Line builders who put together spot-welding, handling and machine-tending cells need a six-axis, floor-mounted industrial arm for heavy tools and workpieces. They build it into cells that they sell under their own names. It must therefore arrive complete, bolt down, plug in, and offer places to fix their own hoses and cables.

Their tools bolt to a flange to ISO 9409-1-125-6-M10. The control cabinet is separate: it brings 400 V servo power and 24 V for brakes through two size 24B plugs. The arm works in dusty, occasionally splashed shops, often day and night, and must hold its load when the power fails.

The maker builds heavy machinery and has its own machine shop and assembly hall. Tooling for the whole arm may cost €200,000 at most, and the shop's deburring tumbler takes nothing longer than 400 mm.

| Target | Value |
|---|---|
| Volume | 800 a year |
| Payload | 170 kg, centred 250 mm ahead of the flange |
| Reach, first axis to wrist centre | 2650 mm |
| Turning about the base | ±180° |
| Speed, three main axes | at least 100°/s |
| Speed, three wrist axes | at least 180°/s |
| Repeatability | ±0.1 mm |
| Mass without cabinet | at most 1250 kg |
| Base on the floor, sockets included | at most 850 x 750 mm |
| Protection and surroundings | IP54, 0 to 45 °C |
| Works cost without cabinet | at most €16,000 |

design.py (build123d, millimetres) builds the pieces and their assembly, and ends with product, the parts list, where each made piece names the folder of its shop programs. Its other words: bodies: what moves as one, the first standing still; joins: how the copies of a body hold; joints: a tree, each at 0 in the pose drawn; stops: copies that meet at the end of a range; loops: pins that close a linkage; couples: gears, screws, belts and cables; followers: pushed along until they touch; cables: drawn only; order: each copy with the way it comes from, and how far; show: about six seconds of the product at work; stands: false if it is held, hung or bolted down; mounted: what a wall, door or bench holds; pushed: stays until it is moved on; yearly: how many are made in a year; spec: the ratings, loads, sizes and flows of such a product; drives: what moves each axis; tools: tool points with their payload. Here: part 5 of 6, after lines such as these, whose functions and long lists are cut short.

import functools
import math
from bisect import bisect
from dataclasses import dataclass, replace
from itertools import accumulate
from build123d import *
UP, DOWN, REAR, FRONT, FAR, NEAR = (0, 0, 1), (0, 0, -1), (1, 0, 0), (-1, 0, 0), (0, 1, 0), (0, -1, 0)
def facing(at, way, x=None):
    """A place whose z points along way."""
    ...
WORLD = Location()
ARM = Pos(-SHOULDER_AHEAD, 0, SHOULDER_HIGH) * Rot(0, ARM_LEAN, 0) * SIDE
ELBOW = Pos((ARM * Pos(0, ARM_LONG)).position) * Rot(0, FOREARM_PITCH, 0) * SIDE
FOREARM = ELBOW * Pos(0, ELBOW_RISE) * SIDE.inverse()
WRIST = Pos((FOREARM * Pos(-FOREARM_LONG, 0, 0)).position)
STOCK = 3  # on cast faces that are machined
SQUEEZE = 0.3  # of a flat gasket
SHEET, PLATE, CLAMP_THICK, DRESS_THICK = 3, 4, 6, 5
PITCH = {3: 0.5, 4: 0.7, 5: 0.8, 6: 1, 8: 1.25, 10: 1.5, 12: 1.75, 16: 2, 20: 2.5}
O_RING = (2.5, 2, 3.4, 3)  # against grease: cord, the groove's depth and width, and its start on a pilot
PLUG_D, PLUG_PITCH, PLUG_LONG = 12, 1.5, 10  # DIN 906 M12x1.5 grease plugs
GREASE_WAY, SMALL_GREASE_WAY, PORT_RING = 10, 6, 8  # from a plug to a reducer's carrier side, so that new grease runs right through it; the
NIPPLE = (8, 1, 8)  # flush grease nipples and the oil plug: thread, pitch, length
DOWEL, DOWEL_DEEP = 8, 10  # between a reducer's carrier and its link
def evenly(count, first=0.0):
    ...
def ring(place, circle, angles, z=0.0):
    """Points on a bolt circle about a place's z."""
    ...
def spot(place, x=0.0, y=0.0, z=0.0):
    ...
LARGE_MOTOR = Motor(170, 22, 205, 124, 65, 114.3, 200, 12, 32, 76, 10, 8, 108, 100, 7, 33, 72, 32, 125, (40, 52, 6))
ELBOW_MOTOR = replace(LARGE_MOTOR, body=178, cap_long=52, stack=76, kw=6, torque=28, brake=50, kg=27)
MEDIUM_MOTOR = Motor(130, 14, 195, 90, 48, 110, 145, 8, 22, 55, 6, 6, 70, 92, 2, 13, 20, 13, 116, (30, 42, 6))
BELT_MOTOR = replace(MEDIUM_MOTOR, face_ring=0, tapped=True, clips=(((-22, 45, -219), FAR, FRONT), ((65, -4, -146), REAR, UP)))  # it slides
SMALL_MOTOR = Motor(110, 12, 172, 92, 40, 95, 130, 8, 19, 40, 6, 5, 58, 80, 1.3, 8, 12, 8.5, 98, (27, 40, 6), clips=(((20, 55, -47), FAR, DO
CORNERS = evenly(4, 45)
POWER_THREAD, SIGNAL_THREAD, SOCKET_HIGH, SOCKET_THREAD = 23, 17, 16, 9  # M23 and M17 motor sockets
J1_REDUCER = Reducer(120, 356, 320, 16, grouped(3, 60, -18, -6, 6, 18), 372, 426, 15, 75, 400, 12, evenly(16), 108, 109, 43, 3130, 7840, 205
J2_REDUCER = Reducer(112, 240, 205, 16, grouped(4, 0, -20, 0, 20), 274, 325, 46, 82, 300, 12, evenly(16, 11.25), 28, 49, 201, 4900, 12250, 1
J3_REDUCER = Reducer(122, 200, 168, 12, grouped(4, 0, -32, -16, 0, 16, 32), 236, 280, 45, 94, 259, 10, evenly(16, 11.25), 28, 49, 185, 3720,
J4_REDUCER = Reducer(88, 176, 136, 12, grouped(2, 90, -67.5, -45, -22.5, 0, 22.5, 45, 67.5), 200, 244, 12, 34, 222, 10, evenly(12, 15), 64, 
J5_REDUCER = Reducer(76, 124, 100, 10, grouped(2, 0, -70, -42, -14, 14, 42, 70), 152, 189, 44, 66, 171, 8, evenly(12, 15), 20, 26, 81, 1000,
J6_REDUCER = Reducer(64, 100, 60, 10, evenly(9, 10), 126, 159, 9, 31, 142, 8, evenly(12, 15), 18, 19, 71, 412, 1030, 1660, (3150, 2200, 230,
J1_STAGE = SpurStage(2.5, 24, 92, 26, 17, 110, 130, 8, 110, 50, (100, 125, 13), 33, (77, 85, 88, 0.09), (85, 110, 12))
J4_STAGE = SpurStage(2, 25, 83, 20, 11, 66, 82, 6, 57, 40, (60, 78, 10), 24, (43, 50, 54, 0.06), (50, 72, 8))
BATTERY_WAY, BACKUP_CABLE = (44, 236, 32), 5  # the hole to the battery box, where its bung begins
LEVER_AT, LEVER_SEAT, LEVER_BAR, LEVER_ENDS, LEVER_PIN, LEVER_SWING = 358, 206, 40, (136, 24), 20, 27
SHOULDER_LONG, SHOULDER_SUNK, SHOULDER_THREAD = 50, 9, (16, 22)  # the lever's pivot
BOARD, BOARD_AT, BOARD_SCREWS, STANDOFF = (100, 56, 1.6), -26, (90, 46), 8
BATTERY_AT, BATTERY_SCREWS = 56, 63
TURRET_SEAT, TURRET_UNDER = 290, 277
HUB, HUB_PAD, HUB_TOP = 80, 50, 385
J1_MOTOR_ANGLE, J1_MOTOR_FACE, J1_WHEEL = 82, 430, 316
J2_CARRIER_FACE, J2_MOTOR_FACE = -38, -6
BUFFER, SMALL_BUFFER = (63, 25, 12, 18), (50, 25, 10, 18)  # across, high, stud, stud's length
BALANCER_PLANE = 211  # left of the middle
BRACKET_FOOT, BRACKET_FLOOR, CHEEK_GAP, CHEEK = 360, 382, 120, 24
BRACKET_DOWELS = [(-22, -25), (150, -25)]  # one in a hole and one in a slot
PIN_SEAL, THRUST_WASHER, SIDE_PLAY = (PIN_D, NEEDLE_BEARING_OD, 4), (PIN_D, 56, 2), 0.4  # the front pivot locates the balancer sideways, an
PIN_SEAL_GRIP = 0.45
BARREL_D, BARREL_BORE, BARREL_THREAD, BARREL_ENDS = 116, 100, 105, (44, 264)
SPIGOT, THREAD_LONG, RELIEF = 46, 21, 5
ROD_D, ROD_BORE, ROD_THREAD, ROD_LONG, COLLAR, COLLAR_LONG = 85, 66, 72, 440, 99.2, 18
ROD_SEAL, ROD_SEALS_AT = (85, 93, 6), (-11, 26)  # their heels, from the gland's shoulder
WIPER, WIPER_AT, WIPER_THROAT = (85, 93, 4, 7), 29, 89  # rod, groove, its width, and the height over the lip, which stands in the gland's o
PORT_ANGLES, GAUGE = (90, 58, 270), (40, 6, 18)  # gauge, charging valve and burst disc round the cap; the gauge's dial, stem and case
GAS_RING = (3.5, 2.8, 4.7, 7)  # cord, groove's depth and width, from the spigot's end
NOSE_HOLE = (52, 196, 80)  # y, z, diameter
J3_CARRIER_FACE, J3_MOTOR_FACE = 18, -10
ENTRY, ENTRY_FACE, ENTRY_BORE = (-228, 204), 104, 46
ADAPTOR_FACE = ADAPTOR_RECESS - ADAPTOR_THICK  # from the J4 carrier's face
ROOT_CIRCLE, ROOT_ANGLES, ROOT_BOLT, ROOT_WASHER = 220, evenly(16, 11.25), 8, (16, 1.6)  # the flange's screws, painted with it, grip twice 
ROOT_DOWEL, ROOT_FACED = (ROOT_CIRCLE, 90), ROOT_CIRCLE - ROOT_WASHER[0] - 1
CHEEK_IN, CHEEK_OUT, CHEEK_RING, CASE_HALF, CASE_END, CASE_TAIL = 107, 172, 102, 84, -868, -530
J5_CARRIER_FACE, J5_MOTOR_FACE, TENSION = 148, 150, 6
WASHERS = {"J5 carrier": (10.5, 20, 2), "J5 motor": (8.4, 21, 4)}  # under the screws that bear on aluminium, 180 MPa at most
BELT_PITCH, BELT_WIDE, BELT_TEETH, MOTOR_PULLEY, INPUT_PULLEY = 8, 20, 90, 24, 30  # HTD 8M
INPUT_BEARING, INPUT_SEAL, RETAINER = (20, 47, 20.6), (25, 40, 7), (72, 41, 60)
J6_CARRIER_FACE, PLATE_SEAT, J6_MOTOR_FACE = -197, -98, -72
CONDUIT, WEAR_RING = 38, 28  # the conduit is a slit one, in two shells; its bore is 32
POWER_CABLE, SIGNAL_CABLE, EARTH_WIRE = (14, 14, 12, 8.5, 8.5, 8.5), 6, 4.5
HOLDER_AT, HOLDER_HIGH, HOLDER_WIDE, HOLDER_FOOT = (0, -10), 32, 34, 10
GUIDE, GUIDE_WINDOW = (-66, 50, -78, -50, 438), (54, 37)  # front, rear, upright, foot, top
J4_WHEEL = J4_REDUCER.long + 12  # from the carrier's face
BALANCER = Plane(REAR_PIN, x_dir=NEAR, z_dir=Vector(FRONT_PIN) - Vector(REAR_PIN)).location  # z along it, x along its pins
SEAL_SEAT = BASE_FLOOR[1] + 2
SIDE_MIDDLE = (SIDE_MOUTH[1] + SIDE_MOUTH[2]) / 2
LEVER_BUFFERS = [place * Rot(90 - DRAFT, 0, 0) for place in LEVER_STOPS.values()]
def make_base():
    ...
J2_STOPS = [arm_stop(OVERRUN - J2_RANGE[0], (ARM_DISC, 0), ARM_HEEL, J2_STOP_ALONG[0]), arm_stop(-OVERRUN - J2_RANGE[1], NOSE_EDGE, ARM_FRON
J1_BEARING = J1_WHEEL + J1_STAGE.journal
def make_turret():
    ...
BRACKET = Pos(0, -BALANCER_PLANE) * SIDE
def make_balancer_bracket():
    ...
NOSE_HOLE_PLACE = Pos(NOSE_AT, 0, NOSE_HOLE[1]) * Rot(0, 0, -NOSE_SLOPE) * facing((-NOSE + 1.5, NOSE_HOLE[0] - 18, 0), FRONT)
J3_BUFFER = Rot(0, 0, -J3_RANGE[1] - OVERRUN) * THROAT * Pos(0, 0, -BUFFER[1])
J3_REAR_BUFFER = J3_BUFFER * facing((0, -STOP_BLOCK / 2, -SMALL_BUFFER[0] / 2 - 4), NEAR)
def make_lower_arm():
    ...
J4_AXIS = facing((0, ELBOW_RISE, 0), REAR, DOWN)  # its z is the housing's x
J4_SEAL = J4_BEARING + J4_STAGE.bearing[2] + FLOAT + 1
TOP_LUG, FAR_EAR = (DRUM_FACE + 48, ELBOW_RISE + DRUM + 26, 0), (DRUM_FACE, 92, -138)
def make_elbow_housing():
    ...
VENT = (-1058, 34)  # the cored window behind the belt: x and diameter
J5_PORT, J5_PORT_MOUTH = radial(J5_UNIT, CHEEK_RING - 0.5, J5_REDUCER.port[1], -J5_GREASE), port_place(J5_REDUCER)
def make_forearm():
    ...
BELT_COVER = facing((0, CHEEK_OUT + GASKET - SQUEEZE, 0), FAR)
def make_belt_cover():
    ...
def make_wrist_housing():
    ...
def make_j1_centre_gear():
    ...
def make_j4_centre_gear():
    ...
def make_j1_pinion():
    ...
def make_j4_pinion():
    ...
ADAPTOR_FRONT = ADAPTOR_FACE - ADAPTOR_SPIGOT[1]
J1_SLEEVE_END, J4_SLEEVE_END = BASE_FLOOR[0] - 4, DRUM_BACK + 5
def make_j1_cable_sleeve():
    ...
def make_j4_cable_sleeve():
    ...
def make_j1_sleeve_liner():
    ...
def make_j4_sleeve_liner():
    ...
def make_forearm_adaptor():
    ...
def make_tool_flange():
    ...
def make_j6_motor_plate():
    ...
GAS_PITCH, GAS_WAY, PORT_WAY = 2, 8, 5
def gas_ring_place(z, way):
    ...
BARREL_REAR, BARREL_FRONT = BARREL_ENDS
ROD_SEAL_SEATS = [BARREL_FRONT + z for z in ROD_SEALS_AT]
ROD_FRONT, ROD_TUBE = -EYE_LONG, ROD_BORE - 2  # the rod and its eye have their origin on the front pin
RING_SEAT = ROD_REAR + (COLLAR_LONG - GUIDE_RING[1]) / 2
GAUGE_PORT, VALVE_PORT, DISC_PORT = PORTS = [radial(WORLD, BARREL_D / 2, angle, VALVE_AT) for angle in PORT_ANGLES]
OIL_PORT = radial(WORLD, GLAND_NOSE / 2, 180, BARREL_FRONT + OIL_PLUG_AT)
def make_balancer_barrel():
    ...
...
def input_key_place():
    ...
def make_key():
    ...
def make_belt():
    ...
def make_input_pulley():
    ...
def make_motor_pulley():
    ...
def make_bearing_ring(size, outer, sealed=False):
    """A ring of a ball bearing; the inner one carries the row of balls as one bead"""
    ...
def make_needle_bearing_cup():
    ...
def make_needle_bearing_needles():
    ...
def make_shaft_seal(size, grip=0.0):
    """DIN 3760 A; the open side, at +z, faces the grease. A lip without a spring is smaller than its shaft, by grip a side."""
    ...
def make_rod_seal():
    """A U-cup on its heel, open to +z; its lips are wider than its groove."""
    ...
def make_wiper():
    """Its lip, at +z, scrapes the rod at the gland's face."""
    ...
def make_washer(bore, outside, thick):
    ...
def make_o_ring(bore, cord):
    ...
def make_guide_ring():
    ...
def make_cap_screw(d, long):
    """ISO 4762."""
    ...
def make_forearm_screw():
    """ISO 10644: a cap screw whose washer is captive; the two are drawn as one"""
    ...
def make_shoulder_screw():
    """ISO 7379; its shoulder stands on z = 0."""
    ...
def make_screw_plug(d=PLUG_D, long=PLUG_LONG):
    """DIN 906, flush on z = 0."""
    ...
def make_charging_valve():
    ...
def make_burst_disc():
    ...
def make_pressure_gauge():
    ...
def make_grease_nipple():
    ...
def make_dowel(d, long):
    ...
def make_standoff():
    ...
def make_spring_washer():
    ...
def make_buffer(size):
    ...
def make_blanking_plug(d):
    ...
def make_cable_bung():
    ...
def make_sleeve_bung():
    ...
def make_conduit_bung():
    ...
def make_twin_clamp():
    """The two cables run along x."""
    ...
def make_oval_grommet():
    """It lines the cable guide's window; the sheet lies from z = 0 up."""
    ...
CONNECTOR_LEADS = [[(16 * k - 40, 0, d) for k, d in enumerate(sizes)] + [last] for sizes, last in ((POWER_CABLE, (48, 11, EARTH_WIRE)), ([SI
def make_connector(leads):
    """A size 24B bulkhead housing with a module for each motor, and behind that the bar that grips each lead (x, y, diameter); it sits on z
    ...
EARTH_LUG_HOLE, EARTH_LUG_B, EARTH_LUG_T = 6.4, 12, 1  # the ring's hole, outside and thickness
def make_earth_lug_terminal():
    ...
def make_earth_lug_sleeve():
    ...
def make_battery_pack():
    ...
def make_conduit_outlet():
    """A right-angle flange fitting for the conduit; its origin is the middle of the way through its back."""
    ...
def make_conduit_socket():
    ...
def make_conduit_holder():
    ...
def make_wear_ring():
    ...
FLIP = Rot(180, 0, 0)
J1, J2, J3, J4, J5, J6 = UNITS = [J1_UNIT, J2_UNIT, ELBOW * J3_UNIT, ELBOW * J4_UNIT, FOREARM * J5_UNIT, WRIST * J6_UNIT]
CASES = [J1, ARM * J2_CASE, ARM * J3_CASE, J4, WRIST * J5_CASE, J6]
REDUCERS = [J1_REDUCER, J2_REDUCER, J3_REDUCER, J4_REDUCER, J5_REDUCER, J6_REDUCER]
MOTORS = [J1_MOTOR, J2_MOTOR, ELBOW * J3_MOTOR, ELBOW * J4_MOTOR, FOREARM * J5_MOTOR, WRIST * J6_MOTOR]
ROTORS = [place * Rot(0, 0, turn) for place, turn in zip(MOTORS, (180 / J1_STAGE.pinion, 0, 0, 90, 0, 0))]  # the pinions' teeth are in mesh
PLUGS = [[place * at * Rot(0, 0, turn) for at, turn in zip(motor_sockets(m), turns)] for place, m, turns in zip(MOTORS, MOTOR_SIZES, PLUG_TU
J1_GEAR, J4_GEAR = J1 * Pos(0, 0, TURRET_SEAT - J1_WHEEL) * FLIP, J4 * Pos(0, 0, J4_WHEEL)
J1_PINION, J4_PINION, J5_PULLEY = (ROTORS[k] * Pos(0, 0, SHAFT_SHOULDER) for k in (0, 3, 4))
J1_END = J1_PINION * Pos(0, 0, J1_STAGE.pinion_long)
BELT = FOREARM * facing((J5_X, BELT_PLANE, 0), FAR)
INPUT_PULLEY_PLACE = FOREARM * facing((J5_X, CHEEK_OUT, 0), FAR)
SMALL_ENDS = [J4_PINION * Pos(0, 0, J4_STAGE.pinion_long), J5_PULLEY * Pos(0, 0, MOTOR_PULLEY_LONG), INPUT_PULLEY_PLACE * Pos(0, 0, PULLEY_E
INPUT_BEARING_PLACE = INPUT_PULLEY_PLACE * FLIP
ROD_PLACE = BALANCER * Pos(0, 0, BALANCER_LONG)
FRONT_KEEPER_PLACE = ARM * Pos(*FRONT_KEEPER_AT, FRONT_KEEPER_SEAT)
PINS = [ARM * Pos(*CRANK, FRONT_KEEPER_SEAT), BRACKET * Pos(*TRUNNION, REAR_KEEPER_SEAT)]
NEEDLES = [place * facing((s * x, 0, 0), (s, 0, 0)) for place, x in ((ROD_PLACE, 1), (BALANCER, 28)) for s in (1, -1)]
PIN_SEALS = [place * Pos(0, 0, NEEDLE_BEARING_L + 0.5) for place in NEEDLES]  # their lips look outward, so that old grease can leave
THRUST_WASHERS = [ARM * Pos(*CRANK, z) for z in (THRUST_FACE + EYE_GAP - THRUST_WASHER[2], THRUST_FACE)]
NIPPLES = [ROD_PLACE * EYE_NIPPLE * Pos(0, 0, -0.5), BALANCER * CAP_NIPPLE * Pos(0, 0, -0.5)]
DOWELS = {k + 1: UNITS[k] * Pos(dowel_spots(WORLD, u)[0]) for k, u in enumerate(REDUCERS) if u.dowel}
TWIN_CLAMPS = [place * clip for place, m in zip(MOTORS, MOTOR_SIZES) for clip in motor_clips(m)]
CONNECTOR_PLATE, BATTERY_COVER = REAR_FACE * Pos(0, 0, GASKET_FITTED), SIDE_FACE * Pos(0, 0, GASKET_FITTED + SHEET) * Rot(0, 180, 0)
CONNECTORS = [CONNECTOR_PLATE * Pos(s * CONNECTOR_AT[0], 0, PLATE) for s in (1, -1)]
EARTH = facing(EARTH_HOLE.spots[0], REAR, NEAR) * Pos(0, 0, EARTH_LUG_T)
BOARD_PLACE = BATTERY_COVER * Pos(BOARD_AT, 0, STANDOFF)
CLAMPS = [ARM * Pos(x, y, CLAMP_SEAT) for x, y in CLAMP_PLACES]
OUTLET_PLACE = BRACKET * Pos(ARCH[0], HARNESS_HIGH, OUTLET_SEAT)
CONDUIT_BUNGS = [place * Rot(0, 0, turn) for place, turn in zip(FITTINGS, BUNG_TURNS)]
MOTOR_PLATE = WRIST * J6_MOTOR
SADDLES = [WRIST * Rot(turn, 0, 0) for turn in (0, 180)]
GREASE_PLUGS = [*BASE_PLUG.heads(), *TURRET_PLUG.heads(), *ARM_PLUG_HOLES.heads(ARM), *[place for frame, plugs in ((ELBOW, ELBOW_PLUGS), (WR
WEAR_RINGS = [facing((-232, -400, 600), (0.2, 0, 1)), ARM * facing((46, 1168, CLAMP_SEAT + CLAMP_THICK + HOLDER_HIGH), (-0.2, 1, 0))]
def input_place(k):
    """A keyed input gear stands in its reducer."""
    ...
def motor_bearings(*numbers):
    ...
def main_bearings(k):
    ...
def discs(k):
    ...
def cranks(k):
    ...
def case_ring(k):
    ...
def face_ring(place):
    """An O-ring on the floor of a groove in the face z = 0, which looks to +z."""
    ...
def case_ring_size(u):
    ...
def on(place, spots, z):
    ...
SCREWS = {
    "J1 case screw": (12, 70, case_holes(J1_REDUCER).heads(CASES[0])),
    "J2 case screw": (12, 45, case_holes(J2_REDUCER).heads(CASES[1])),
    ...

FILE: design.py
def washers(name):
    return [place * Pos(0, 0, -WASHERS[name][2]) for kind, (_, _, places) in SCREWS.items() if kind.startswith(name) for place in places]


if __name__ == "__main__":
    screw = make_cap_screw
    assembly = Compound(children=[
        Location() * make_base(),  # Base-1
        Location() * make_turret(),  # Turret-1
        BRACKET * make_balancer_bracket(),  # Balancer bracket-1
        ARM * make_lower_arm(),  # Lower arm-1
        ELBOW * make_elbow_housing(),  # Elbow housing-1
        J4 * make_forearm_adaptor(),  # Forearm adaptor-1
        FOREARM * make_forearm(),  # Forearm-1
        FOREARM * BELT_COVER * make_belt_cover(),  # Belt cover-1
        WRIST * make_wrist_housing(),  # Wrist housing-1
        MOTOR_PLATE * make_j6_motor_plate(),  # J6 motor plate-1
        J6 * make_tool_flange(),  # Tool flange-1
        CASES[0] * make_reducer_case(J1_REDUCER),  # J1 reducer case-1
        J1 * make_reducer_carrier(J1_REDUCER),  # J1 reducer carrier-1
        J1 * make_hollow_input(J1_REDUCER, J1_STAGE, TURRET_SEAT - J1_WHEEL),  # J1 reducer input gear-1
        *[place * make_reducer_bearing(J1_REDUCER) for place in main_bearings(0)],  # J1 reducer main bearing
        *[place * make_reducer_disc(J1_REDUCER) for place in discs(0)],  # J1 reducer disc
        *[place * make_reducer_crank(J1_REDUCER) for place in cranks(0)],  # J1 reducer crank
        case_ring(0) * make_o_ring(*case_ring_size(J1_REDUCER)),  # J1 O-ring-1
        face_ring(J1 * FLIP) * make_o_ring(J1_REDUCER.face_ring, O_RING[0]),  # J1 carrier O-ring-1
        CASES[1] * make_reducer_case(J2_REDUCER),  # J2 reducer case-1
        J2 * make_reducer_carrier(J2_REDUCER),  # J2 reducer carrier-1
        input_place(1) * make_keyed_input(J2_REDUCER, LARGE_MOTOR, J2_CARRIER_FACE - J2_MOTOR_FACE),  # J2 reducer input gear-1
        *[place * make_reducer_bearing(J2_REDUCER) for place in main_bearings(1)],  # J2 reducer main bearing
        *[place * make_reducer_disc(J2_REDUCER) for place in discs(1)],  # J2 reducer disc
        *[place * make_reducer_crank(J2_REDUCER) for place in cranks(1)],  # J2 reducer crank
        case_ring(1) * make_o_ring(*case_ring_size(J2_REDUCER)),  # J2 O-ring-1
        face_ring(J2 * FLIP) * make_o_ring(J2_REDUCER.face_ring, O_RING[0]),  # J2 carrier O-ring-1
        CASES[2] * make_reducer_case(J3_REDUCER),  # J3 reducer case-1
        J3 * make_reducer_carrier(J3_REDUCER),  # J3 reducer carrier-1
        input_place(2) * make_keyed_input(J3_REDUCER, LARGE_MOTOR, J3_MOTOR_FACE - J3_CARRIER_FACE),  # J3 reducer input gear-1
        *[place * make_reducer_bearing(J3_REDUCER) for place in main_bearings(2)],  # J3 reducer main bearing
        *[place * make_reducer_disc(J3_REDUCER) for place in discs(2)],  # J3 reducer disc
        *[place * make_reducer_crank(J3_REDUCER) for place in cranks(2)],  # J3 reducer crank
        case_ring(2) * make_o_ring(*case_ring_size(J3_REDUCER)),  # J3 O-ring-1
        face_ring(J3 * FLIP) * make_o_ring(J3_REDUCER.face_ring, O_RING[0]),  # J3 carrier O-ring-1
        CASES[3] * make_reducer_case(J4_REDUCER),  # J4 reducer case-1
        J4 * make_reducer_carrier(J4_REDUCER),  # J4 reducer carrier-1
        J4 * make_hollow_input(J4_REDUCER, J4_STAGE, J4_WHEEL),  # J4 reducer input gear-1
        *[place * make_reducer_bearing(J4_REDUCER) for place in main_bearings(3)],  # J4 reducer main bearing
        *[place * make_reducer_disc(J4_REDUCER) for place in discs(3)],  # J4 reducer disc
        *[place * make_reducer_crank(J4_REDUCER) for place in cranks(3)],  # J4 reducer crank
        case_ring(3) * make_o_ring(*case_ring_size(J4_REDUCER)),  # J4 O-ring-1
        face_ring(J4 * FLIP) * make_o_ring(J4_REDUCER.face_ring, O_RING[0]),  # J4 carrier O-ring-1
        CASES[4] * make_reducer_case(J5_REDUCER),  # J5 reducer case-1
        J5 * make_reducer_carrier(J5_REDUCER, INPUT_SEAL),  # J5 reducer carrier-1
        J5 * make_belt_input(),  # J5 reducer input gear-1
        *[place * make_reducer_bearing(J5_REDUCER) for place in main_bearings(4)],  # J5 reducer main bearing
        *[place * make_reducer_disc(J5_REDUCER) for place in discs(4)],  # J5 reducer disc
        *[place * make_reducer_crank(J5_REDUCER) for place in cranks(4)],  # J5 reducer crank
        case_ring(4) * make_o_ring(*case_ring_size(J5_REDUCER)),  # J5 O-ring-1
        face_ring(J5 * J5_PORT_MOUTH * FLIP) * make_o_ring(PORT_RING, O_RING[0]),  # J5 carrier O-ring-1
        CASES[5] * make_reducer_case(J6_REDUCER),  # J6 reducer case-1
        J6 * make_reducer_carrier(J6_REDUCER),  # J6 reducer carrier-1
        input_place(5) * make_keyed_input(J6_REDUCER, SMALL_MOTOR, J6_MOTOR_FACE - J6_CARRIER_FACE),  # J6 reducer input gear-1
        *[place * make_reducer_bearing(J6_REDUCER) for place in main_bearings(5)],  # J6 reducer main bearing
        *[place * make_reducer_disc(J6_REDUCER) for place in discs(5)],  # J6 reducer disc
        *[place * make_reducer_crank(J6_REDUCER) for place in cranks(5)],  # J6 reducer crank
        case_ring(5) * make_o_ring(*case_ring_size(J6_REDUCER)),  # J6 O-ring-1
        face_ring(J6 * FLIP) * make_o_ring(J6_REDUCER.face_ring, O_RING[0]),  # J6 carrier O-ring-1
        *[place * make_motor_housing(LARGE_MOTOR) for place in MOTORS[:2]],  # Large motor housing
        *[place * make_motor_stator(LARGE_MOTOR) for place in MOTORS[:2]],  # Large motor stator
        *[place * make_motor_brake(LARGE_MOTOR) for place in MOTORS[:2]],  # Large motor brake
        *[place * make_motor_encoder(LARGE_MOTOR) for place in MOTORS[:2]],  # Large motor encoder
        *[place * make_motor_rotor(LARGE_MOTOR) for place in ROTORS[:2]],  # Large motor rotor
        *[place * make_motor_bearing(LARGE_MOTOR) for place in motor_bearings(0, 1)],  # Large motor bearing
        *[place * make_motor_seal(LARGE_MOTOR) for place in MOTORS[:2]],  # Large motor seal
        *[place * make_motor_housing(ELBOW_MOTOR) for place in MOTORS[2:3]],  # Elbow motor housing
        *[place * make_motor_stator(ELBOW_MOTOR) for place in MOTORS[2:3]],  # Elbow motor stator
        *[place * make_motor_brake(ELBOW_MOTOR) for place in MOTORS[2:3]],  # Elbow motor brake
        *[place * make_motor_encoder(ELBOW_MOTOR) for place in MOTORS[2:3]],  # Elbow motor encoder
        *[place * make_motor_rotor(ELBOW_MOTOR) for place in ROTORS[2:3]],  # Elbow motor rotor
        *[place * make_motor_bearing(ELBOW_MOTOR) for place in motor_bearings(2)],  # Elbow motor bearing
        *[place * make_motor_seal(ELBOW_MOTOR) for place in MOTORS[2:3]],  # Elbow motor seal
        MOTORS[3] * make_motor_housing(MEDIUM_MOTOR),  # Medium motor housing-1
        MOTORS[4] * make_motor_housing(BELT_MOTOR),  # Belt motor housing-1
        *[place * make_motor_stator(MEDIUM_MOTOR) for place in MOTORS[3:5]],  # Medium motor stator
        *[place * make_motor_brake(MEDIUM_MOTOR) for place in MOTORS[3:5]],  # Medium motor brake
        *[place * make_motor_encoder(MEDIUM_MOTOR) for place in MOTORS[3:5]],  # Medium motor encoder
        *[place * make_motor_rotor(MEDIUM_MOTOR) for place in ROTORS[3:5]],  # Medium motor rotor
        *[place * make_motor_bearing(MEDIUM_MOTOR) for place in motor_bearings(3, 4)],  # Medium motor bearing
        *[place * make_motor_seal(MEDIUM_MOTOR) for place in MOTORS[3:5]],  # Medium motor seal
        *[place * make_motor_housing(SMALL_MOTOR) for place in MOTORS[5:]],  # Small motor housing
        *[place * make_motor_stator(SMALL_MOTOR) for place in MOTORS[5:]],  # Small motor stator
        *[place * make_motor_brake(SMALL_MOTOR) for place in MOTORS[5:]],  # Small motor brake
        *[place * make_motor_encoder(SMALL_MOTOR) for place in MOTORS[5:]],  # Small motor encoder
        *[place * make_motor_rotor(SMALL_MOTOR) for place in ROTORS[5:]],  # Small motor rotor
        *[place * make_motor_bearing(SMALL_MOTOR) for place in motor_bearings(5)],  # Small motor bearing
        *[place * make_motor_seal(SMALL_MOTOR) for place in MOTORS[5:]],  # Small motor seal
        *[face_ring(place) * make_o_ring(LARGE_MOTOR.face_ring, O_RING[0]) for place in MOTORS[:3]],  # Large motor O-ring
        face_ring(MOTORS[3]) * make_o_ring(MEDIUM_MOTOR.face_ring, O_RING[0]),  # Medium motor O-ring-1
        face_ring(MOTORS[5]) * make_o_ring(SMALL_MOTOR.face_ring, O_RING[0]),  # Small motor O-ring-1
        J1_GEAR * make_j1_centre_gear(),  # J1 centre gear-1
        J1_PINION * make_j1_pinion(),  # J1 pinion-1
        J1_END * make_large_end_plate(),  # Large end plate-1
        Pos(0, 0, HUB_TOP) * make_j1_cable_sleeve(),  # J1 cable sleeve-1
        Pos(0, 0, J1_SLEEVE_END) * FLIP * make_j1_sleeve_liner(),  # J1 sleeve liner-1
        Pos(0, 0, J1_BEARING) * make_bearing_ring(J1_STAGE.bearing, True),  # J1 gear bearing outer ring-1
        Pos(0, 0, J1_BEARING) * make_bearing_ring(J1_STAGE.bearing, False),  # J1 gear bearing inner ring-1
        Pos(0, 0, SEAL_SEAT - J1_STAGE.seal[2]) * make_shaft_seal(J1_STAGE.seal),  # J1 sleeve seal-1
        J4_GEAR * make_j4_centre_gear(),  # J4 centre gear-1
        J4_PINION * make_j4_pinion(),  # J4 pinion-1
        J4 * Pos(0, 0, ADAPTOR_FRONT) * FLIP * make_j4_cable_sleeve(),  # J4 cable sleeve-1
        ELBOW * J4_AXIS * Pos(0, 0, J4_SLEEVE_END) * make_j4_sleeve_liner(),  # J4 sleeve liner-1
        J4_GEAR * Pos(0, 0, J4_STAGE.journal) * make_bearing_ring(J4_STAGE.bearing, True),  # J4 gear bearing outer ring-1
        J4_GEAR * Pos(0, 0, J4_STAGE.journal) * make_bearing_ring(J4_STAGE.bearing, False),  # J4 gear bearing inner ring-1
        ELBOW * J4_AXIS * Pos(0, 0, J4_SEAL + J4_STAGE.seal[2]) * FLIP * make_shaft_seal(J4_STAGE.seal),  # J4 sleeve seal-1
        J5 * make_shaft_seal(INPUT_SEAL),  # J5 input seal-1
        J5 * input_key_place() * make_key(),  # J5 input key-1
        INPUT_BEARING_PLACE * make_bearing_ring(INPUT_BEARING, True, sealed=True),  # J5 input bearing outer ring-1
        INPUT_BEARING_PLACE * make_bearing_ring(INPUT_BEARING, False),  # J5 input bearing inner ring-1
        INPUT_PULLEY_PLACE * make_bearing_retainer(),  # Bearing retainer-1
        INPUT_PULLEY_PLACE * make_input_pulley(),  # Input pulley-1
        J5_PULLEY * make_motor_pulley(),  # Motor pulley-1
        BELT * make_belt(),  # J5 belt-1
        FOREARM * facing((0, CHEEK_OUT - SQUEEZE / 2, 0), FAR) * make_belt_gasket(),  # Belt gasket-1
        *[place * make_small_end_plate() for place in SMALL_ENDS],  # Small end plate
        BALANCER * make_balancer_barrel(),  # Balancer barrel-1
        BALANCER * make_balancer_cap(),  # Balancer cap-1
        BALANCER * make_balancer_gland(),  # Balancer gland-1
        ROD_PLACE * make_balancer_rod(),  # Balancer rod-1
        ROD_PLACE * make_rod_eye(),  # Rod eye-1
        ROD_PLACE * Pos(0, 0, RING_SEAT) * make_guide_ring(),  # Guide ring-1
        *[BALANCER * Pos(0, 0, z) * FLIP * make_rod_seal() for z in ROD_SEAL_SEATS],  # Rod seal
        BALANCER * Pos(0, 0, BARREL_FRONT + WIPER_AT) * make_wiper(),  # Rod wiper-1
        BALANCER * OIL_PORT * make_screw_plug(*NIPPLE[::2]),  # Oil plug-1
        *[BALANCER * gas_ring_place(z, way) * make_o_ring(BARREL_BORE - 2 * GAS_RING[1], GAS_RING[0]) for z, way in ((BARREL_REAR, 1), (BARREL_FRONT, -1))],  # Barrel O-ring

        ROD_PLACE * gas_ring_place(ROD_FRONT, -1) * make_o_ring(ROD_BORE - 2 * GAS_RING[1], GAS_RING[0]),  # Rod O-ring-1
        BALANCER * VALVE_PORT * Pos(0, 0, -1) * make_charging_valve(),  # Charging valve-1
        BALANCER * GAUGE_PORT * make_pressure_gauge(),  # Pressure gauge-1
        BALANCER * DISC_PORT * Pos(0, 0, -1) * make_burst_disc(),  # Burst disc-1
        *[place * make_shaft_seal(PIN_SEAL, PIN_SEAL_GRIP) for place in PIN_SEALS],  # Pin seal
        *[place * make_washer(THRUST_WASHER[0] + 0.2, THRUST_WASHER[1] - 0.4, THRUST_WASHER[2]) for place in THRUST_WASHERS],  # Thrust washer
        *[place * make_grease_nipple() for place in NIPPLES],  # Grease nipple
        *[place * make_needle_bearing_cup() for place in NEEDLES],  # Needle bearing cup
        *[place * make_needle_bearing_needles() for place in NEEDLES],  # Needle bearing needles
        PINS[0] * make_front_pin(),  # Front pin-1
        PINS[1] * make_rear_pin(),  # Rear pin-1
        FRONT_KEEPER_PLACE * make_front_keeper(),  # Front keeper-1
        PINS[1] * make_rear_keeper(),  # Rear keeper-1
        Pos(LEVER_AT, 0, LEVER_SEAT + 0.5) * make_stop_lever(),  # Stop lever-1
        Pos(LEVER_AT, 0, LEVER_SEAT - SHOULDER_SUNK) * make_shoulder_screw(),  # Lever pivot-1
        *[place * make_buffer(SMALL_BUFFER) for place in LEVER_BUFFERS],  # J1 buffer
        *[place * make_buffer(BUFFER) for place in J2_STOPS],  # Arm buffer
        ELBOW * J3_BUFFER * make_buffer(BUFFER),  # Elbow buffer-1
        ELBOW * J3_REAR_BUFFER * make_buffer(SMALL_BUFFER),  # Elbow rear buffer-1
        BOTTOM_FACE * Pos(0, 0, GASKET_FITTED) * make_bottom_cover(),  # Bottom cover-1
        BOTTOM_FACE * Pos(0, 0, -SQUEEZE / 2) * make_bottom_gasket(),  # Bottom gasket-1
        Location() * make_sleeve_bung(),  # Sleeve bung-1
        *[place * make_conduit_bung() for place in CONDUIT_BUNGS],  # Conduit bung
        *[place * make_twin_clamp() for place in TWIN_CLAMPS],  # Twin clamp
        *[place * make_screw_plug() for place in GREASE_PLUGS],  # Grease plug
        ARM * NOSE_HOLE_PLACE * Pos(0, 0, -1) * make_blanking_plug(NOSE_HOLE[2]),  # Nose cap-1
        FOREARM * facing((VENT[0], J5_MOTOR_FACE - STOCK + 1, 0), NEAR) * make_blanking_plug(VENT[1]),  # Belt case plug-1
        facing((0, BATTERY_WAY[1], SIDE_MIDDLE), FAR) * make_cable_bung(),  # Cable bung-1
        facing((0, GUIDE[2] + SHEET, HUB_TOP), NEAR) * make_oval_grommet(),  # Guide grommet-1
        EARTH * Pos(0, 0, -EARTH_LUG_T) * make_earth_lug_terminal(),  # Earth lug terminal-1
        EARTH * Pos(0, 0, -EARTH_LUG_T) * make_earth_lug_sleeve(),  # Earth lug sleeve-1
        EARTH * make_spring_washer(),  # Earth washer-1
        CONNECTOR_PLATE * make_connector_plate(),  # Connector plate-1
        REAR_FACE * Pos(0, 0, -SQUEEZE / 2) * make_connector_gasket(),  # Connector gasket-1
        CONNECTORS[0] * make_connector(CONNECTOR_LEADS[0]),  # Power connector-1
        CONNECTORS[1] * make_connector(CONNECTOR_LEADS[1]),  # Encoder connector-1
        BATTERY_COVER * make_battery_cover(),  # Battery cover-1
        SIDE_FACE * Pos(0, 0, -SQUEEZE / 2) * make_battery_gasket(),  # Battery gasket-1
        BOARD_PLACE * make_battery_board(),  # Battery board-1
        *[place * make_standoff() for place in on(BOARD_PLACE, BOARD_SPOTS, -STANDOFF)],  # Standoff
        BATTERY_COVER * Pos(BATTERY_AT, 0, SHEET) * make_battery_pack(),  # Battery pack-1
        Pos(0, 0, HUB_TOP) * make_cable_guide(),  # Cable guide-1
        OUTLET_PLACE * make_conduit_outlet(),  # Conduit outlet-1
        *[place * make_clamp_plate() for place in CLAMPS],  # Clamp plate
        *[place * Pos(*HOLDER_AT, CLAMP_THICK) * make_conduit_holder() for place in CLAMPS],  # Conduit holder
        *[place * make_wear_ring() for place in WEAR_RINGS],  # Wear ring
        ELBOW * Pos(*ENTRY, ENTRY_FACE) * make_conduit_socket(),  # Conduit socket-1
        ELBOW * facing(FAR_EAR, FRONT, FAR) * make_dress_bracket(),  # Dress bracket-1
        *[place * make_cable_saddle() for place in SADDLES],  # Cable saddle
        *[pair[0] * make_motor_plug(POWER_THREAD) for pair in PLUGS],  # Power plug
        *[pair[1] * make_motor_plug(SIGNAL_THREAD) for pair in PLUGS],  # Encoder plug
        *[Pos(x, y - BALANCER_PLANE, BRACKET_FOOT - 15) * make_dowel(12, 30) for x, y in BRACKET_DOWELS],  # Bracket dowel
        *[DOWELS[j] * Pos(0, 0, -DOWEL_DEEP) * make_dowel(DOWEL, 2 * DOWEL_DEEP) for j in (3, 5, 6, 4)],  # Carrier dowel
        J4 * Pos(ring(WORLD, ROOT_DOWEL[0], ROOT_DOWEL[1:], ADAPTOR_FACE - DOWEL_DEEP - 2)[0]) * make_dowel(DOWEL, 2 * DOWEL_DEEP + 4),  # Forearm dowel-1
        *[place * make_washer(*WASHERS["J5 carrier"]) for place in washers("J5 carrier")],  # J5 carrier washer
        *[place * make_washer(*WASHERS["J5 motor"]) for place in washers("J5 motor")],  # J5 motor washer
        *[place * screw(*SCREWS["J1 case screw"][:2]) for place in SCREWS["J1 case screw"][2]],  # J1 case screw
        *[place * screw(*SCREWS["J2 case screw"][:2]) for place in SCREWS["J2 case screw"][2]],  # J2 case screw
        *[place * screw(*SCREWS["J3 case screw"][:2]) for place in SCREWS["J3 case screw"][2]],  # J3 case screw
        *[place * screw(*SCREWS["J4 case screw"][:2]) for place in SCREWS["J4 case screw"][2]],  # J4 case screw
        *[place * screw(*SCREWS["J5 case screw"][:2]) for place in SCREWS["J5 case screw"][2]],  # J5 case screw
        *[place * screw(*SCREWS["J6 case screw"][:2]) for place in SCREWS["J6 case screw"][2]],  # J6 case screw
        *[place * screw(*SCREWS["J1 carrier screw"][:2]) for place in SCREWS["J1 carrier screw"][2]],  # J1 carrier screw
        *[place * screw(*SCREWS["J2 carrier screw"][:2]) for place in SCREWS["J2 carrier screw"][2]],  # J2 carrier screw
        *[place * screw(*SCREWS["J3 carrier screw"][:2]) for place in SCREWS["J3 carrier screw"][2]],  # J3 carrier screw
        *[place * screw(*SCREWS["J4 carrier screw"][:2]) for place in SCREWS["J4 carrier screw"][2]],  # J4 carrier screw
        *[place * screw(*SCREWS["J5 carrier screw"][:2]) for place in SCREWS["J5 carrier screw"][2]],  # J5 carrier screw
        *[place * screw(*SCREWS["J5 carrier rear screw"][:2]) for place in SCREWS["J5 carrier rear screw"][2]],  # J5 carrier rear screw
        *[place * screw(*SCREWS["J6 carrier screw"][:2]) for place in SCREWS["J6 carrier screw"][2]],  # J6 carrier screw
        *[place * screw(*SCREWS["J1 motor screw"][:2]) for place in SCREWS["J1 motor screw"][2]],  # J1 motor screw
        *[place * screw(*SCREWS["J2 motor screw"][:2]) for place in SCREWS["J2 motor screw"][2]],  # J2 motor screw
        *[place * screw(*SCREWS["J3 motor screw"][:2]) for place in SCREWS["J3 motor screw"][2]],  # J3 motor screw
        *[place * screw(*SCREWS["J4 motor screw"][:2]) for place in SCREWS["J4 motor screw"][2]],  # J4 motor screw
        *[place * screw(*SCREWS["J5 motor screw"][:2]) for place in SCREWS["J5 motor screw"][2]],  # J5 motor screw
        *[place * screw(*SCREWS["J6 motor screw"][:2]) for place in SCREWS["J6 motor screw"][2]],  # J6 motor screw
        *[place * screw(*SCREWS["J1 gear screw, thread lock"][:2]) for place in SCREWS["J1 gear screw, thread lock"][2]],  # J1 gear screw, thread lock
        *[place * screw(*SCREWS["J4 gear screw, thread lock"][:2]) for place in SCREWS["J4 gear screw, thread lock"][2]],  # J4 gear screw, thread lock
        *[place * screw(*SCREWS["J1 pinion screw, thread lock"][:2]) for place in SCREWS["J1 pinion screw, thread lock"][2]],  # J1 pinion screw, thread lock
        *[place * screw(*SCREWS["J2 input screw, thread lock"][:2]) for place in SCREWS["J2 input screw, thread lock"][2]],  # J2 input screw, thread lock
        *[place * screw(*SCREWS["J3 input screw, thread lock"][:2]) for place in SCREWS["J3 input screw, thread lock"][2]],  # J3 input screw, thread lock
        *[place * screw(*SCREWS["J6 input screw, thread lock"][:2]) for place in SCREWS["J6 input screw, thread lock"][2]],  # J6 input screw, thread lock
        *[place * screw(*SCREWS["J4 pinion screw, thread lock"][:2]) for place in SCREWS["J4 pinion screw, thread lock"][2]],  # J4 pinion screw, thread lock
        *[place * screw(*SCREWS["Pulley screw, thread lock"][:2]) for place in SCREWS["Pulley screw, thread lock"][2]],  # Pulley screw, thread lock
        *[place * make_forearm_screw() for place in SCREWS["Forearm screw"][2]],  # Forearm screw
        *[place * screw(*SCREWS["Draw screw, thread lock"][:2]) for place in SCREWS["Draw screw, thread lock"][2]],  # Draw screw, thread lock
        *[place * screw(*SCREWS["Twin clamp screw, thread lock"][:2]) for place in SCREWS["Twin clamp screw, thread lock"][2]],  # Twin clamp screw, thread lock
        *[place * screw(*SCREWS["Bottom cover screw, thread lock"][:2]) for place in SCREWS["Bottom cover screw, thread lock"][2]],  # Bottom cover screw, thread lock
        *[place * screw(*SCREWS["Retainer screw, thread lock"][:2]) for place in SCREWS["Retainer screw, thread lock"][2]],  # Retainer screw, thread lock
        *[place * screw(*SCREWS["Belt cover screw, thread lock"][:2]) for place in SCREWS["Belt cover screw, thread lock"][2]],  # Belt cover screw, thread lock
        *[place * screw(*SCREWS["Motor plate screw"][:2]) for place in SCREWS["Motor plate screw"][2]],  # Motor plate screw
        *[place * screw(*SCREWS["Saddle screw, thread lock"][:2]) for place in SCREWS["Saddle screw, thread lock"][2]],  # Saddle screw, thread lock
        *[place * screw(*SCREWS["Bracket screw"][:2]) for place in SCREWS["Bracket screw"][2]],  # Bracket screw
        *[place * screw(*SCREWS["Front keeper screw, thread lock"][:2]) for place in SCREWS["Front keeper screw, thread lock"][2]],  # Front keeper screw, thread lock
        *[place * screw(*SCREWS["Rear keeper screw, thread lock"][:2]) for place in SCREWS["Rear keeper screw, thread lock"][2]],  # Rear keeper screw, thread lock
        *[place * screw(*SCREWS["Connector plate screw, thread lock"][:2]) for place in SCREWS["Connector plate screw, thread lock"][2]],  # Connector plate screw, thread lock
        *[place * screw(*SCREWS["Connector screw, thread lock"][:2]) for place in SCREWS["Connector screw, thread lock"][2]],  # Connector screw, thread lock
        *[place * screw(*SCREWS["Earth screw"][:2]) for place in SCREWS["Earth screw"][2]],  # Earth screw
        *[place * screw(*SCREWS["Battery cover screw, thread lock"][:2]) for place in SCREWS["Battery cover screw, thread lock"][2]],  # Battery cover screw, thread lock
        *[place * screw(*SCREWS["Board screw"][:2]) for place in SCREWS["Board screw"][2]],  # Board screw
        *[place * screw(*SCREWS["Battery screw, thread lock"][:2]) for place in SCREWS["Battery screw, thread lock"][2]],  # Battery screw, thread lock
        *[place * screw(*SCREWS["Cable guide screw, thread lock"][:2]) for place in SCREWS["Cable guide screw, thread lock"][2]],  # Cable guide screw, thread lock
        *[place * screw(*SCREWS["Outlet screw"][:2]) for place in SCREWS["Outlet screw"][2]],  # Outlet screw
        *[place * screw(*SCREWS["Clamp plate screw, thread lock"][:2]) for place in SCREWS["Clamp plate screw, thread lock"][2]],  # Clamp plate screw, thread lock
        *[place * screw(*SCREWS["Holder screw"][:2]) for place in SCREWS["Holder screw"][2]],  # Holder screw
        *[place * screw(*SCREWS["Socket screw"][:2]) for place in SCREWS["Socket screw"][2]],  # Socket screw
        *[place * screw(*SCREWS["Dress bracket screw, thread lock"][:2]) for place in SCREWS["Dress bracket screw, thread lock"][2]],  # Dress bracket screw, thread lock
    ])


# ================================================================ product
def copies(name, *numbers):
    """The copies with these numbers; all of them for a screw."""
    return [f"{name}-{k}" for k in numbers or range(1, len(SCREWS[name][2]) + 1)]


def first(*names):
    return [f"{name}-1" for name in names]


def screws(*names):
    return [copy for name in names for copy in copies(name)]


def washer_copies(name):
    return copies(f"{name} washer", *range(1, len(washers(name)) + 1))


def listed(point):
    return [round(v, 4) for v in point]


def made(material, finish, **more):
    return {"material": material, "finish": finish, **more}


def bought(name, material, finish, grams, *threads, **more):
    return {"bought": name, "material": material, "finish": finish, "grams": round(grams, 2), **({"threads": list(threads)} if threads else {}), **more}


def thread(male, d, one, other, pitch=None):
    return {"male": male, "d": d, "pitch": pitch or PITCH[d], "from": listed(one), "to": listed(other)}


WHITE, BLACK, DARK, STEEL = "white paint", "black paint", "#2b2b2d paint", "bright steel"
IRON, GEAR_STEEL, SHEET_STEEL, MILD_STEEL = "ductile iron", "alloy steel 42CrMo4", "steel DC01", "mild steel S235"


def gas_thread(male, d, z, way):
    return thread(male, d, (0, 0, z + way * RELIEF * male), (0, 0, z + way * THREAD_LONG), GAS_PITCH)


MADE = {
    "Base": made(IRON, WHITE),
    "Turret": made(IRON, WHITE),
    "Balancer bracket": made(IRON, WHITE),
    "Lower arm": made(IRON, WHITE),
    "Elbow housing": made(IRON, WHITE),
    "Forearm adaptor": made("steel C45", WHITE),
    "Forearm": made("aluminium A356", WHITE),
    "Belt cover": made("aluminium A356", WHITE),
    "Wrist housing": made(IRON, WHITE),
    "J6 motor plate": made("aluminium 6061-T6", WHITE),
    "Tool flange": made("steel C45", "blackened steel"),
    "J1 centre gear": made(GEAR_STEEL, STEEL),
    "J1 pinion": made(GEAR_STEEL, STEEL),
    "J4 centre gear": made(GEAR_STEEL, STEEL),
    "J4 pinion": made(GEAR_STEEL, STEEL),
    "J1 cable sleeve": made("steel C45", "blackened steel"),
    "J4 cable sleeve": made("steel C45", "blackened steel"),
    "Large end plate": made(MILD_STEEL, "blackened steel"),
    "Small end plate": made(MILD_STEEL, "blackened steel"),
    "Bearing retainer": made(SHEET_STEEL, "zinc steel"),
    "Balancer barrel": made("steel C45", BLACK, threads=[gas_thread(False, BARREL_THREAD, BARREL_REAR, 1), gas_thread(False, BARREL_THREAD, BARREL_FRONT, -1)]),
    "Balancer cap": made("steel C45", BLACK, threads=[gas_thread(True, BARREL_THREAD, BARREL_REAR, 1)]),
    "Balancer gland": made("cast iron", BLACK, threads=[gas_thread(True, BARREL_THREAD, BARREL_FRONT, -1)]),
    "Balancer rod": made("steel C45", "#1c1c1e chrome", threads=[gas_thread(False, ROD_THREAD, ROD_FRONT, -1)]),
    "Rod eye": made("steel C45", "blackened steel", threads=[gas_thread(True, ROD_THREAD, ROD_FRONT, -1)]),
    "Front pin": made("bearing steel 100Cr6", STEEL),
    "Rear pin": made("bearing steel 100Cr6", STEEL),
    "Front keeper": made(MILD_STEEL, BLACK),
    "Rear keeper": made(MILD_STEEL, WHITE),
    "Stop lever": made("steel C45", "blackened steel"),
    "Connector plate": made(MILD_STEEL, WHITE),
    "Battery cover": made(SHEET_STEEL, WHITE),
    "Bottom cover": made(SHEET_STEEL, WHITE),
    "Cable guide": made(SHEET_STEEL, BLACK),
    "Clamp plate": made(MILD_STEEL, BLACK),
    "Dress bracket": made(MILD_STEEL, BLACK),
    "Cable saddle": made(MILD_STEEL, BLACK),
    "Connector gasket": made("rubber NBR", "black rubber"),
    "Battery gasket": made("rubber NBR", "black rubber"),
    "Belt gasket": made("rubber NBR", "black rubber"),
    "Bottom gasket": made("rubber NBR", "black rubber"),
    "Battery board": made("FR4", "green"),
    "J1 sleeve liner": made("acetal (POM)", "black plastic"),
    "J4 sleeve liner": made("acetal (POM)", "black plastic"),
}


def o_ring_piece(bore, cord=O_RING[0]):
    return {"bought": f"ORING {bore:g}x{cord:g}"}


def reducer_pieces(k):
    u, j = REDUCERS[k], f"J{k + 1}"
    bearings = "tapered roller main bearings {} x {} x {}".format(*u.rollers) if u.rollers else "angular contact main bearings"
    name = f"two-stage cycloidal reducer{'' if u.gear < 50 else ', hollow'}, ratio {u.ratio}, rated {u.rated} N m, peak {u.peak} N m, with {bearings} for a tilting moment of {u.tilt} N m"
    part = lambda which, finish=STEEL, *threads: bought(name, "bearing steel 100Cr6", finish, u.grams[which], *threads)
    stage, seat, back = {0: (J1_STAGE, TURRET_SEAT - J1_WHEEL, -3), 3: (J4_STAGE, J4_WHEEL, u.long + 2)}.get(k, (None, 0, 0))
    gear_threads = [thread(False, stage.bolt, (x, y, seat), (x, y, back)) for x, y, _ in ring(WORLD, stage.circle, evenly(6))] if stage else []
    if u is J5_REDUCER:
        gear_threads = [thread(False, 6, (0, 0, INPUT_END), (0, 0, INPUT_END + 16))]
    return {
        f"{j} reducer case": part(0, WHITE),
        f"{j} reducer carrier": part(1, STEEL, *[thread(False, u.carrier_bolt, (x, y, 0), (x, y, deep)) for x, y, deep in carrier_threads(u)]),
        f"{j} reducer input gear": part(2, STEEL, *gear_threads),
        f"{j} reducer main bearing": part(3),
        f"{j} reducer disc": part(4),
        f"{j} reducer crank": part(5),
        f"{j} O-ring": o_ring_piece(*case_ring_size(u)),
        f"{j} carrier O-ring": o_ring_piece(u.face_ring or PORT_RING),
    }


def motor_pieces(size, m, housing=None):
    name = f"AC servo motor {m.kw} kW 400 V, {m.torque} N m rated, up to 4000 rpm, {m.frame} mm frame, IP67, with FKM shaft seal, 24 V holding brake {m.brake} N m and absolute encoder"
    part = lambda share, material, finish, *threads: bought(name, material, finish, m.kg * 1000 * share, *threads)
    sockets = [thread(True, d, spot(place, z=SOCKET_HIGH - SOCKET_THREAD), spot(place, z=SOCKET_HIGH), 1) for place, d in zip(motor_sockets(m), (POWER_THREAD, SIGNAL_THREAD))]
    flange = [thread(False, m.bolt, (x, y, 0), (x, y, -m.flange)) for x, y, _ in ring(WORLD, m.circle, CORNERS)] * m.tapped
    sides = [thread(False, d, spot(place), spot(place, z=-deep)) for place, d, deep in motor_threads(m)]
    return {
        f"{housing or size} motor housing": part(0.246, "aluminium", DARK, *sockets, *flange, *sides),
        f"{size} motor stator": part(0.38, "electrical steel", "copper"),
        f"{size} motor rotor": part(0.24, "steel", STEEL, thread(False, m.end_screw, (0, 0, m.shaft_long), (0, 0, m.shaft_long - 2.5 * m.end_screw))),
        f"{size} motor bearing": part(0.007, "bearing steel 100Cr6", STEEL),
        f"{size} motor seal": part(0.0005, "rubber", "black rubber"),
        f"{size} motor brake": part(0.11, "steel", "zinc steel"),
        f"{size} motor encoder": part(0.01, "PBT", "black plastic"),
    }


def bearing_pieces(name, designation, size, grams):
    return {f"{name} {side} ring": bought("ball bearing {}, {} x {} x {}".format(designation, *size), "bearing steel 100Cr6", STEEL, grams / 2) for side in ("outer", "inner")}


def seal_piece(size, grams):
    return bought("rotary shaft seal {} x {} x {}, type A, FKM".format(*size), "rubber", "black rubber", grams)


def buffer_piece(size, grams, finish="black rubber"):
    return bought("stop buffer {} x {} of solid polyurethane rubber, 90 Shore A, on a steel plate with one stud M{} x {}".format(*size), "rubber", finish, grams, thread(True, size[2], (0, 0, 0), (0, 0, -size[3])))


def washer_piece(name, standard, grams):
    return bought("washer {}, hardened, {} x {} x {}".format(standard, *WASHERS[name]), "steel", "blackened steel", grams)


def plug_piece(name, d, grams):
    return bought(name, "zinc", DARK, grams, thread(False, d, (0, 0, SOCKET_HIGH - SOCKET_THREAD), (0, 0, SOCKET_HIGH), 1))


PLUG_THREAD = thread(True, PLUG_D, (0, 0, 0), (0, 0, -PLUG_LONG), PLUG_PITCH)
NIPPLE_THREAD = thread(True, NIPPLE[0], (0, 0, 0), (0, 0, -NIPPLE[2]), NIPPLE[1])
NEEDLE_NAME = "drawn cup needle bearing HN4020, full complement, 40 x 47 x 20"
EARTH_LUG_NAME = "crimp ring terminal M6, yellow, 4-6 mm2"
BOUGHT = {
    **{name: piece for k in range(6) for name, piece in reducer_pieces(k).items()},
    **motor_pieces("Large", LARGE_MOTOR), **motor_pieces("Elbow", ELBOW_MOTOR), **motor_pieces("Medium", BELT_MOTOR, "Belt"), **motor_pieces("Medium", MEDIUM_MOTOR), **motor_pieces("Small", SMALL_MOTOR),
    **bearing_pieces("J1 gear bearing", "61820", J1_STAGE.bearing, 310), **bearing_pieces("J4 gear bearing", "61812", J4_STAGE.bearing, 110), **bearing_pieces("J5 input bearing", "3204-2RS double row, sealed and greased for life", INPUT_BEARING, 160),
    **{f"{size} motor O-ring": o_ring_piece(m.face_ring) for size, m in (("Large", LARGE_MOTOR), ("Medium", MEDIUM_MOTOR), ("Small", SMALL_MOTOR))},
    "J1 sleeve seal": seal_piece(J1_STAGE.seal, 80),
    "J4 sleeve seal": seal_piece(J4_STAGE.seal, 32),
    "J5 input seal": seal_piece(INPUT_SEAL, 12),
    "J5 input key": bought("parallel key DIN6885 A 6 x 6 x 25, steel C45", "steel C45", STEEL, 7),
    "Input pulley": bought(f"timing pulley HTD 8M, {INPUT_PULLEY} teeth, {BELT_WIDE} mm belt, bore {INPUT_BEARING[0]} with keyway", "steel C45", "blackened steel", 820),
    "Motor pulley": bought(f"timing pulley HTD 8M, {MOTOR_PULLEY} teeth, {BELT_WIDE} mm belt, bore {BELT_MOTOR.shaft} with keyway", "steel C45", "blackened steel", 580),
    "J5 belt": bought(f"timing belt HTD 8M, {BELT_PITCH} mm pitch, {BELT_WIDE} wide, endless, {BELT_PITCH * BELT_TEETH} long, {BELT_TEETH} teeth", "rubber", "black rubber", 85, flexible=True),
    "Guide ring": bought("piston guide band 10 x 1.5, bronze-filled PTFE, cut for bore 100", "PTFE", "brown plastic", 12, flexible=True),
    "Rod seal": bought("hydraulic rod seal {} x {} x {}, u-cup of polyurethane rubber, 400 bar".format(*ROD_SEAL), "rubber", "blue", 7),
    "Rod wiper": bought("rod wiper {} x {} x {}/{}, polyurethane rubber".format(*WIPER), "rubber", "black rubber", 6),
    "Oil plug": bought("taper screw plug DIN906 M8x1, steel, hexagon socket 4", MILD_STEEL, "blackened steel", 2.5, NIPPLE_THREAD),
    "Pressure gauge": bought(f"pressure gauge {GAUGE[0]} mm, 0 to 160 bar, glycerine-filled, back entry, taper thread M12x1.5 with sealant", "stainless steel 304", BLACK, 90, PLUG_THREAD),
    "Burst disc": bought("burst disc 150 bar in a screw plug, taper thread M12x1.5 with sealant", "steel", "zinc steel", 6, PLUG_THREAD),
    "Pin seal": bought("sealing ring for drawn cup needle bearings, G {} x {} x {}, NBR".format(*PIN_SEAL), "rubber", "black rubber", 4),
    "Thrust washer": bought("thrust washer {} x {} x {}, sintered bronze".format(*THRUST_WASHER), "bronze", "bronze", 16),
    "Grease nipple": bought("flush grease nipple, funnel type, taper thread M8x1", "steel", "zinc steel", 2, NIPPLE_THREAD),
    "Barrel O-ring": o_ring_piece(BARREL_BORE - 2 * GAS_RING[1], GAS_RING[0]),
    "Rod O-ring": o_ring_piece(ROD_BORE - 2 * GAS_RING[1], GAS_RING[0]),
    "Charging valve": bought("nitrogen charging valve, taper thread M12x1.5 with sealant, 250 bar", "steel", "zinc steel", 7, PLUG_THREAD),
    "Needle bearing cup": bought(NEEDLE_NAME, "case-hardened sheet steel", STEEL, 28),
    "Needle bearing needles": bought(NEEDLE_NAME, "bearing steel 100Cr6", STEEL, 33),
    "Lever pivot": bought(f"shoulder screw {LEVER_PIN} x {SHOULDER_LONG}, M{SHOULDER_THREAD[0]}, ISO 7379, 12.9, with thread lock", "alloy steel 42CrMo4", "blackened steel", 225, thread(True, SHOULDER_THREAD[0], (0, 0, 0), (0, 0, -SHOULDER_THREAD[1]))),
    "J1 buffer": buffer_piece(SMALL_BUFFER, 115),
    "Arm buffer": buffer_piece(BUFFER, 190, "#e6e4dc plastic"),
    "Elbow buffer": buffer_piece(BUFFER, 190),
    "Elbow rear buffer": buffer_piece(SMALL_BUFFER, 115),
    "Grease plug": bought("taper screw plug DIN906 M12x1.5, steel, hexagon socket 6", MILD_STEEL, "blackened steel", 7, PLUG_THREAD),
    "Nose cap": bought(f"blanking plug {NOSE_HOLE[2]} mm, push-in", "rubber", "black rubber", 30),
    "Belt case plug": bought(f"blanking plug {VENT[1]} mm, push-in", "rubber", "black rubber", 7),
    "Cable bung": bought(f"split cable bung for a {BATTERY_WAY[0]} mm hole and one {BACKUP_CABLE} mm cable", "rubber", "black rubber", 60),
    "Sleeve bung": bought(f"split cable bung for a {J1_STAGE.sleeve[0]} mm bore and twelve cables, IP54", "rubber", "black rubber", 110),
    "Conduit bung": bought(f"split strain relief insert for a {CONDUIT} mm conduit fitting and eight cables", "rubber", "black rubber", 24),
    "Twin clamp": bought(f"twin cable clamp in two halves, for cables of {POWER_CABLE[5]} and {SIGNAL_CABLE} mm", "PA6", "black plastic", 8),
    "Guide grommet": bought("oval grommet for a {} x {} opening in {} mm sheet".format(*GUIDE_WINDOW, SHEET), "rubber", "black rubber", 3),
    "Earth lug terminal": bought(EARTH_LUG_NAME, "copper", "tin", 1.7),
    "Earth lug sleeve": bought(EARTH_LUG_NAME, "PVC", "yellow plastic", 0.2),
    "Earth washer": bought("spring lock washer M6, DIN 7980, square section, 6.1 x 9.9 x 1.6", "spring steel", "zinc steel", 0.5),
    "Power connector": bought("heavy-duty connector size 24B, bulkhead housing with a hinged frame, six 6-pin power modules and strain relief clamp, 40 A 690 V, IP65", "aluminium", "grey paint", 480),
    "Encoder connector": bought("heavy-duty connector size 24B, bulkhead housing with a hinged frame, six 12-pin signal modules and strain relief clamp, 10 A 250 V, IP65", "aluminium", "grey paint", 440),
    "Standoff": bought(f"closed-end clinch standoff M3, {STANDOFF} long, for a {STANDOFF_D} hole", "steel", "zinc steel", 0.7, thread(False, 3, (0, 0, STANDOFF), (0, 0, STANDOFF - STANDOFF_BORE))),
    "Battery pack": bought("encoder back-up battery pack 3.6 V 4 Ah, one primary lithium cell ER18505, in a holder with two leads", "PP", "purple plastic", 40),
    "Conduit outlet": bought(f"two-part right-angle flange fitting for {CONDUIT} mm corrugated conduit", "PA6", "black plastic", 260),
    "Conduit socket": bought(f"two-part straight flange fitting with bend relief for {CONDUIT} mm corrugated conduit", "PA6", "black plastic", 130),
    "Conduit holder": bought(f"conduit holder for {CONDUIT} mm corrugated conduit", "PA6", "black plastic", 55),
    "Wear ring": bought(f"protector ring for {CONDUIT} mm corrugated conduit", "PA6", "black plastic", 30),
    "Power plug": plug_piece("angled motor plug M23, 8 poles, 30 A 630 V, keyed", POWER_THREAD, 140),
    "Encoder plug": plug_piece("angled encoder plug M17, 12 poles, keyed", SIGNAL_THREAD, 60),
    "Bracket dowel": {"bought": "ISO2338 12x30"},
    "Carrier dowel": {"bought": "ISO2338 8x20"},
    "Forearm dowel": {"bought": "ISO2338 8x24"},
    "J5 carrier washer": washer_piece("J5 carrier", "ISO 7089 M10", 3.6),
    "J5 motor washer": washer_piece("J5 motor", "DIN 7349 M8", 9.1),
    **{name: {"bought": f"ISO4762 M{d}x{long}"} for name, (d, long, _) in SCREWS.items()},
    "Forearm screw": bought("cap screw M{} x {}, 12.9, with a captive hardened washer, ISO 10644".format(*SCREWS["Forearm screw"]), GEAR_STEEL, WHITE, 21, thread(True, ROOT_BOLT, (0, 0, -7), (0, 0, -SCREWS["Forearm screw"][1]))),
}

MOTOR_NAMES = [("Large", "Large", 1, 1), ("Large", "Large", 2, 2), ("Elbow", "Elbow", 1, 1), ("Medium", "Medium", 1, 1), ("Medium", "Belt", 2, 1), ("Small", "Small", 1, 1)]


def motor(j):
    """The fixed parts of a joint's motor."""
    size, housing, k, copy = MOTOR_NAMES[j - 1]
    return [f"{size} motor stator-{k}", f"{housing} motor housing-{copy}", f"{size} motor brake-{k}", f"{size} motor encoder-{k}", f"{size} motor seal-{k}", *copies(f"{size} motor bearing", 2 * k - 1, 2 * k)]


def rotor(j):
    return f"{MOTOR_NAMES[j - 1][0]} motor rotor-{MOTOR_NAMES[j - 1][2]}"


def plugs(j):
    return [f"Power plug-{j}", f"Encoder plug-{j}"]


def motor_ring(j):
    return [f"Large motor O-ring-{j}"] if j < 4 else first(*{4: ["Medium motor O-ring"], 5: [], 6: ["Small motor O-ring"]}[j])


def mounted_motor(j):
    return [*motor(j), *motor_ring(j), *plugs(j), *copies(f"J{j} motor screw")]


def case(j):
    return [f"J{j} reducer case-1", *copies(f"J{j} reducer main bearing", 1, 2)]


def carrier(j):
    return [f"J{j} reducer carrier-1", *copies(f"J{j} reducer disc", 1, 2), *copies(f"J{j} reducer crank", 1, 2, 3)]


def mounted_case(j):
    return [*case(j), f"J{j} O-ring-1", *copies(f"J{j} case screw")]


def mounted_carrier(j):
    return [*carrier(j), f"J{j} carrier O-ring-1", *copies(f"J{j} carrier screw")]


def input_gear(j):
    return f"J{j} reducer input gear-1"


# Balls, needles, main bearings, the reducers' discs and cranks, and the belt are each given to one of the bodies between which they run
BODIES = {
    "base": ["Base-1"],
    "stop lever": ["Stop lever-1"],
    "turret": [
        *first("Turret", "Balancer bracket", "J1 cable sleeve", "J1 gear bearing outer ring", "Rear pin", "Rear keeper", "Sleeve bung", "Cable guide", "Guide grommet", "Conduit outlet", "Wear ring"), *mounted_carrier(1), *mounted_carrier(2), *mounted_motor(1), *mounted_motor(2),
        *screws("Bracket screw", "Rear keeper screw, thread lock", "Cable guide screw, thread lock", "Outlet screw"), *copies("Bracket dowel", 1, 2), *copies("Arm buffer", 1, 2), *copies("Needle bearing needles", 3, 4), *copies("Grease plug", 2, 13),
        *first("J1 sleeve liner", "Conduit bung"),
    ],
    "J1 gear": [input_gear(1), *first("J1 centre gear", "J1 gear bearing inner ring"), *copies("J1 gear screw, thread lock")],
    "J1 rotor": [rotor(1), *first("J1 pinion", "Large end plate", "J1 pinion screw, thread lock")],
    "J2 rotor": [rotor(2), input_gear(2), "J2 input screw, thread lock-1"],
    "balancer barrel": [
        *first("Balancer barrel", "Balancer cap", "Balancer gland", "Rod wiper", "Oil plug", "Charging valve", "Pressure gauge", "Burst disc"),
        *copies("Rod seal", 1, 2), *copies("Barrel O-ring", 1, 2), *copies("Needle bearing cup", 3, 4), *copies("Pin seal", 3, 4), "Grease nipple-2",
    ],
    "balancer rod": [*first("Balancer rod", "Rod eye", "Guide ring", "Rod O-ring", "Grease nipple"), *copies("Needle bearing cup", 1, 2), *copies("Pin seal", 1, 2)],

    "lower arm": [
        *first("Lower arm", "Front pin", "Front keeper", "Nose cap"), *mounted_case(2), *mounted_case(3), *screws("Front keeper screw, thread lock", "Clamp plate screw, thread lock", "Holder screw"),
        *copies("Clamp plate", 1, 2), *copies("Conduit holder", 1, 2), *copies("Needle bearing needles", 1, 2), *copies("Thrust washer", 1, 2), *copies("Grease plug", 3, 4, 5, 6), "Wear ring-2",
    ],
    "elbow": [
        *first("Elbow housing", "J4 gear bearing outer ring", "J4 sleeve seal", "Conduit socket", "Dress bracket", "Elbow buffer", "Elbow rear buffer", "Carrier dowel"), *mounted_carrier(3), *mounted_case(4), *mounted_motor(3), *mounted_motor(4),
        *screws("Socket screw", "Dress bracket screw, thread lock"), *copies("Grease plug", 7, 8, 14), "Conduit bung-2",
    ],
    "J3 rotor": [rotor(3), input_gear(3), "J3 input screw, thread lock-1"],
    "J4 gear": [input_gear(4), *first("J4 centre gear", "J4 gear bearing inner ring"), *copies("J4 gear screw, thread lock")],
    "J4 rotor": [rotor(4), *first("J4 pinion", "Small end plate", "J4 pinion screw, thread lock")],
    "forearm": [
        *first("Forearm", "Forearm adaptor", "J4 cable sleeve", "Belt cover", "Belt gasket", "Belt case plug", "J5 belt", "Bearing retainer", "J5 input seal", "J5 input bearing outer ring"), *mounted_carrier(4), *mounted_carrier(5), *mounted_motor(5),
        *screws("Forearm screw", "J5 carrier rear screw", "Draw screw, thread lock", "Retainer screw, thread lock", "Belt cover screw, thread lock"), *[copy for name in WASHERS for copy in washer_copies(name)],
        *first("Forearm dowel", "J4 sleeve liner"), *copies("Twin clamp", 1, 2), *copies("Twin clamp screw, thread lock", 1, 2), *copies("Carrier dowel", 2, 4), "Grease plug-15",
    ],
    "J5 input": [input_gear(5), *first("Input pulley", "J5 input key", "J5 input bearing inner ring"), "Small end plate-3", "Pulley screw, thread lock-2"],
    "J5 rotor": [rotor(5), "Motor pulley-1", "Small end plate-2", "Pulley screw, thread lock-1"],
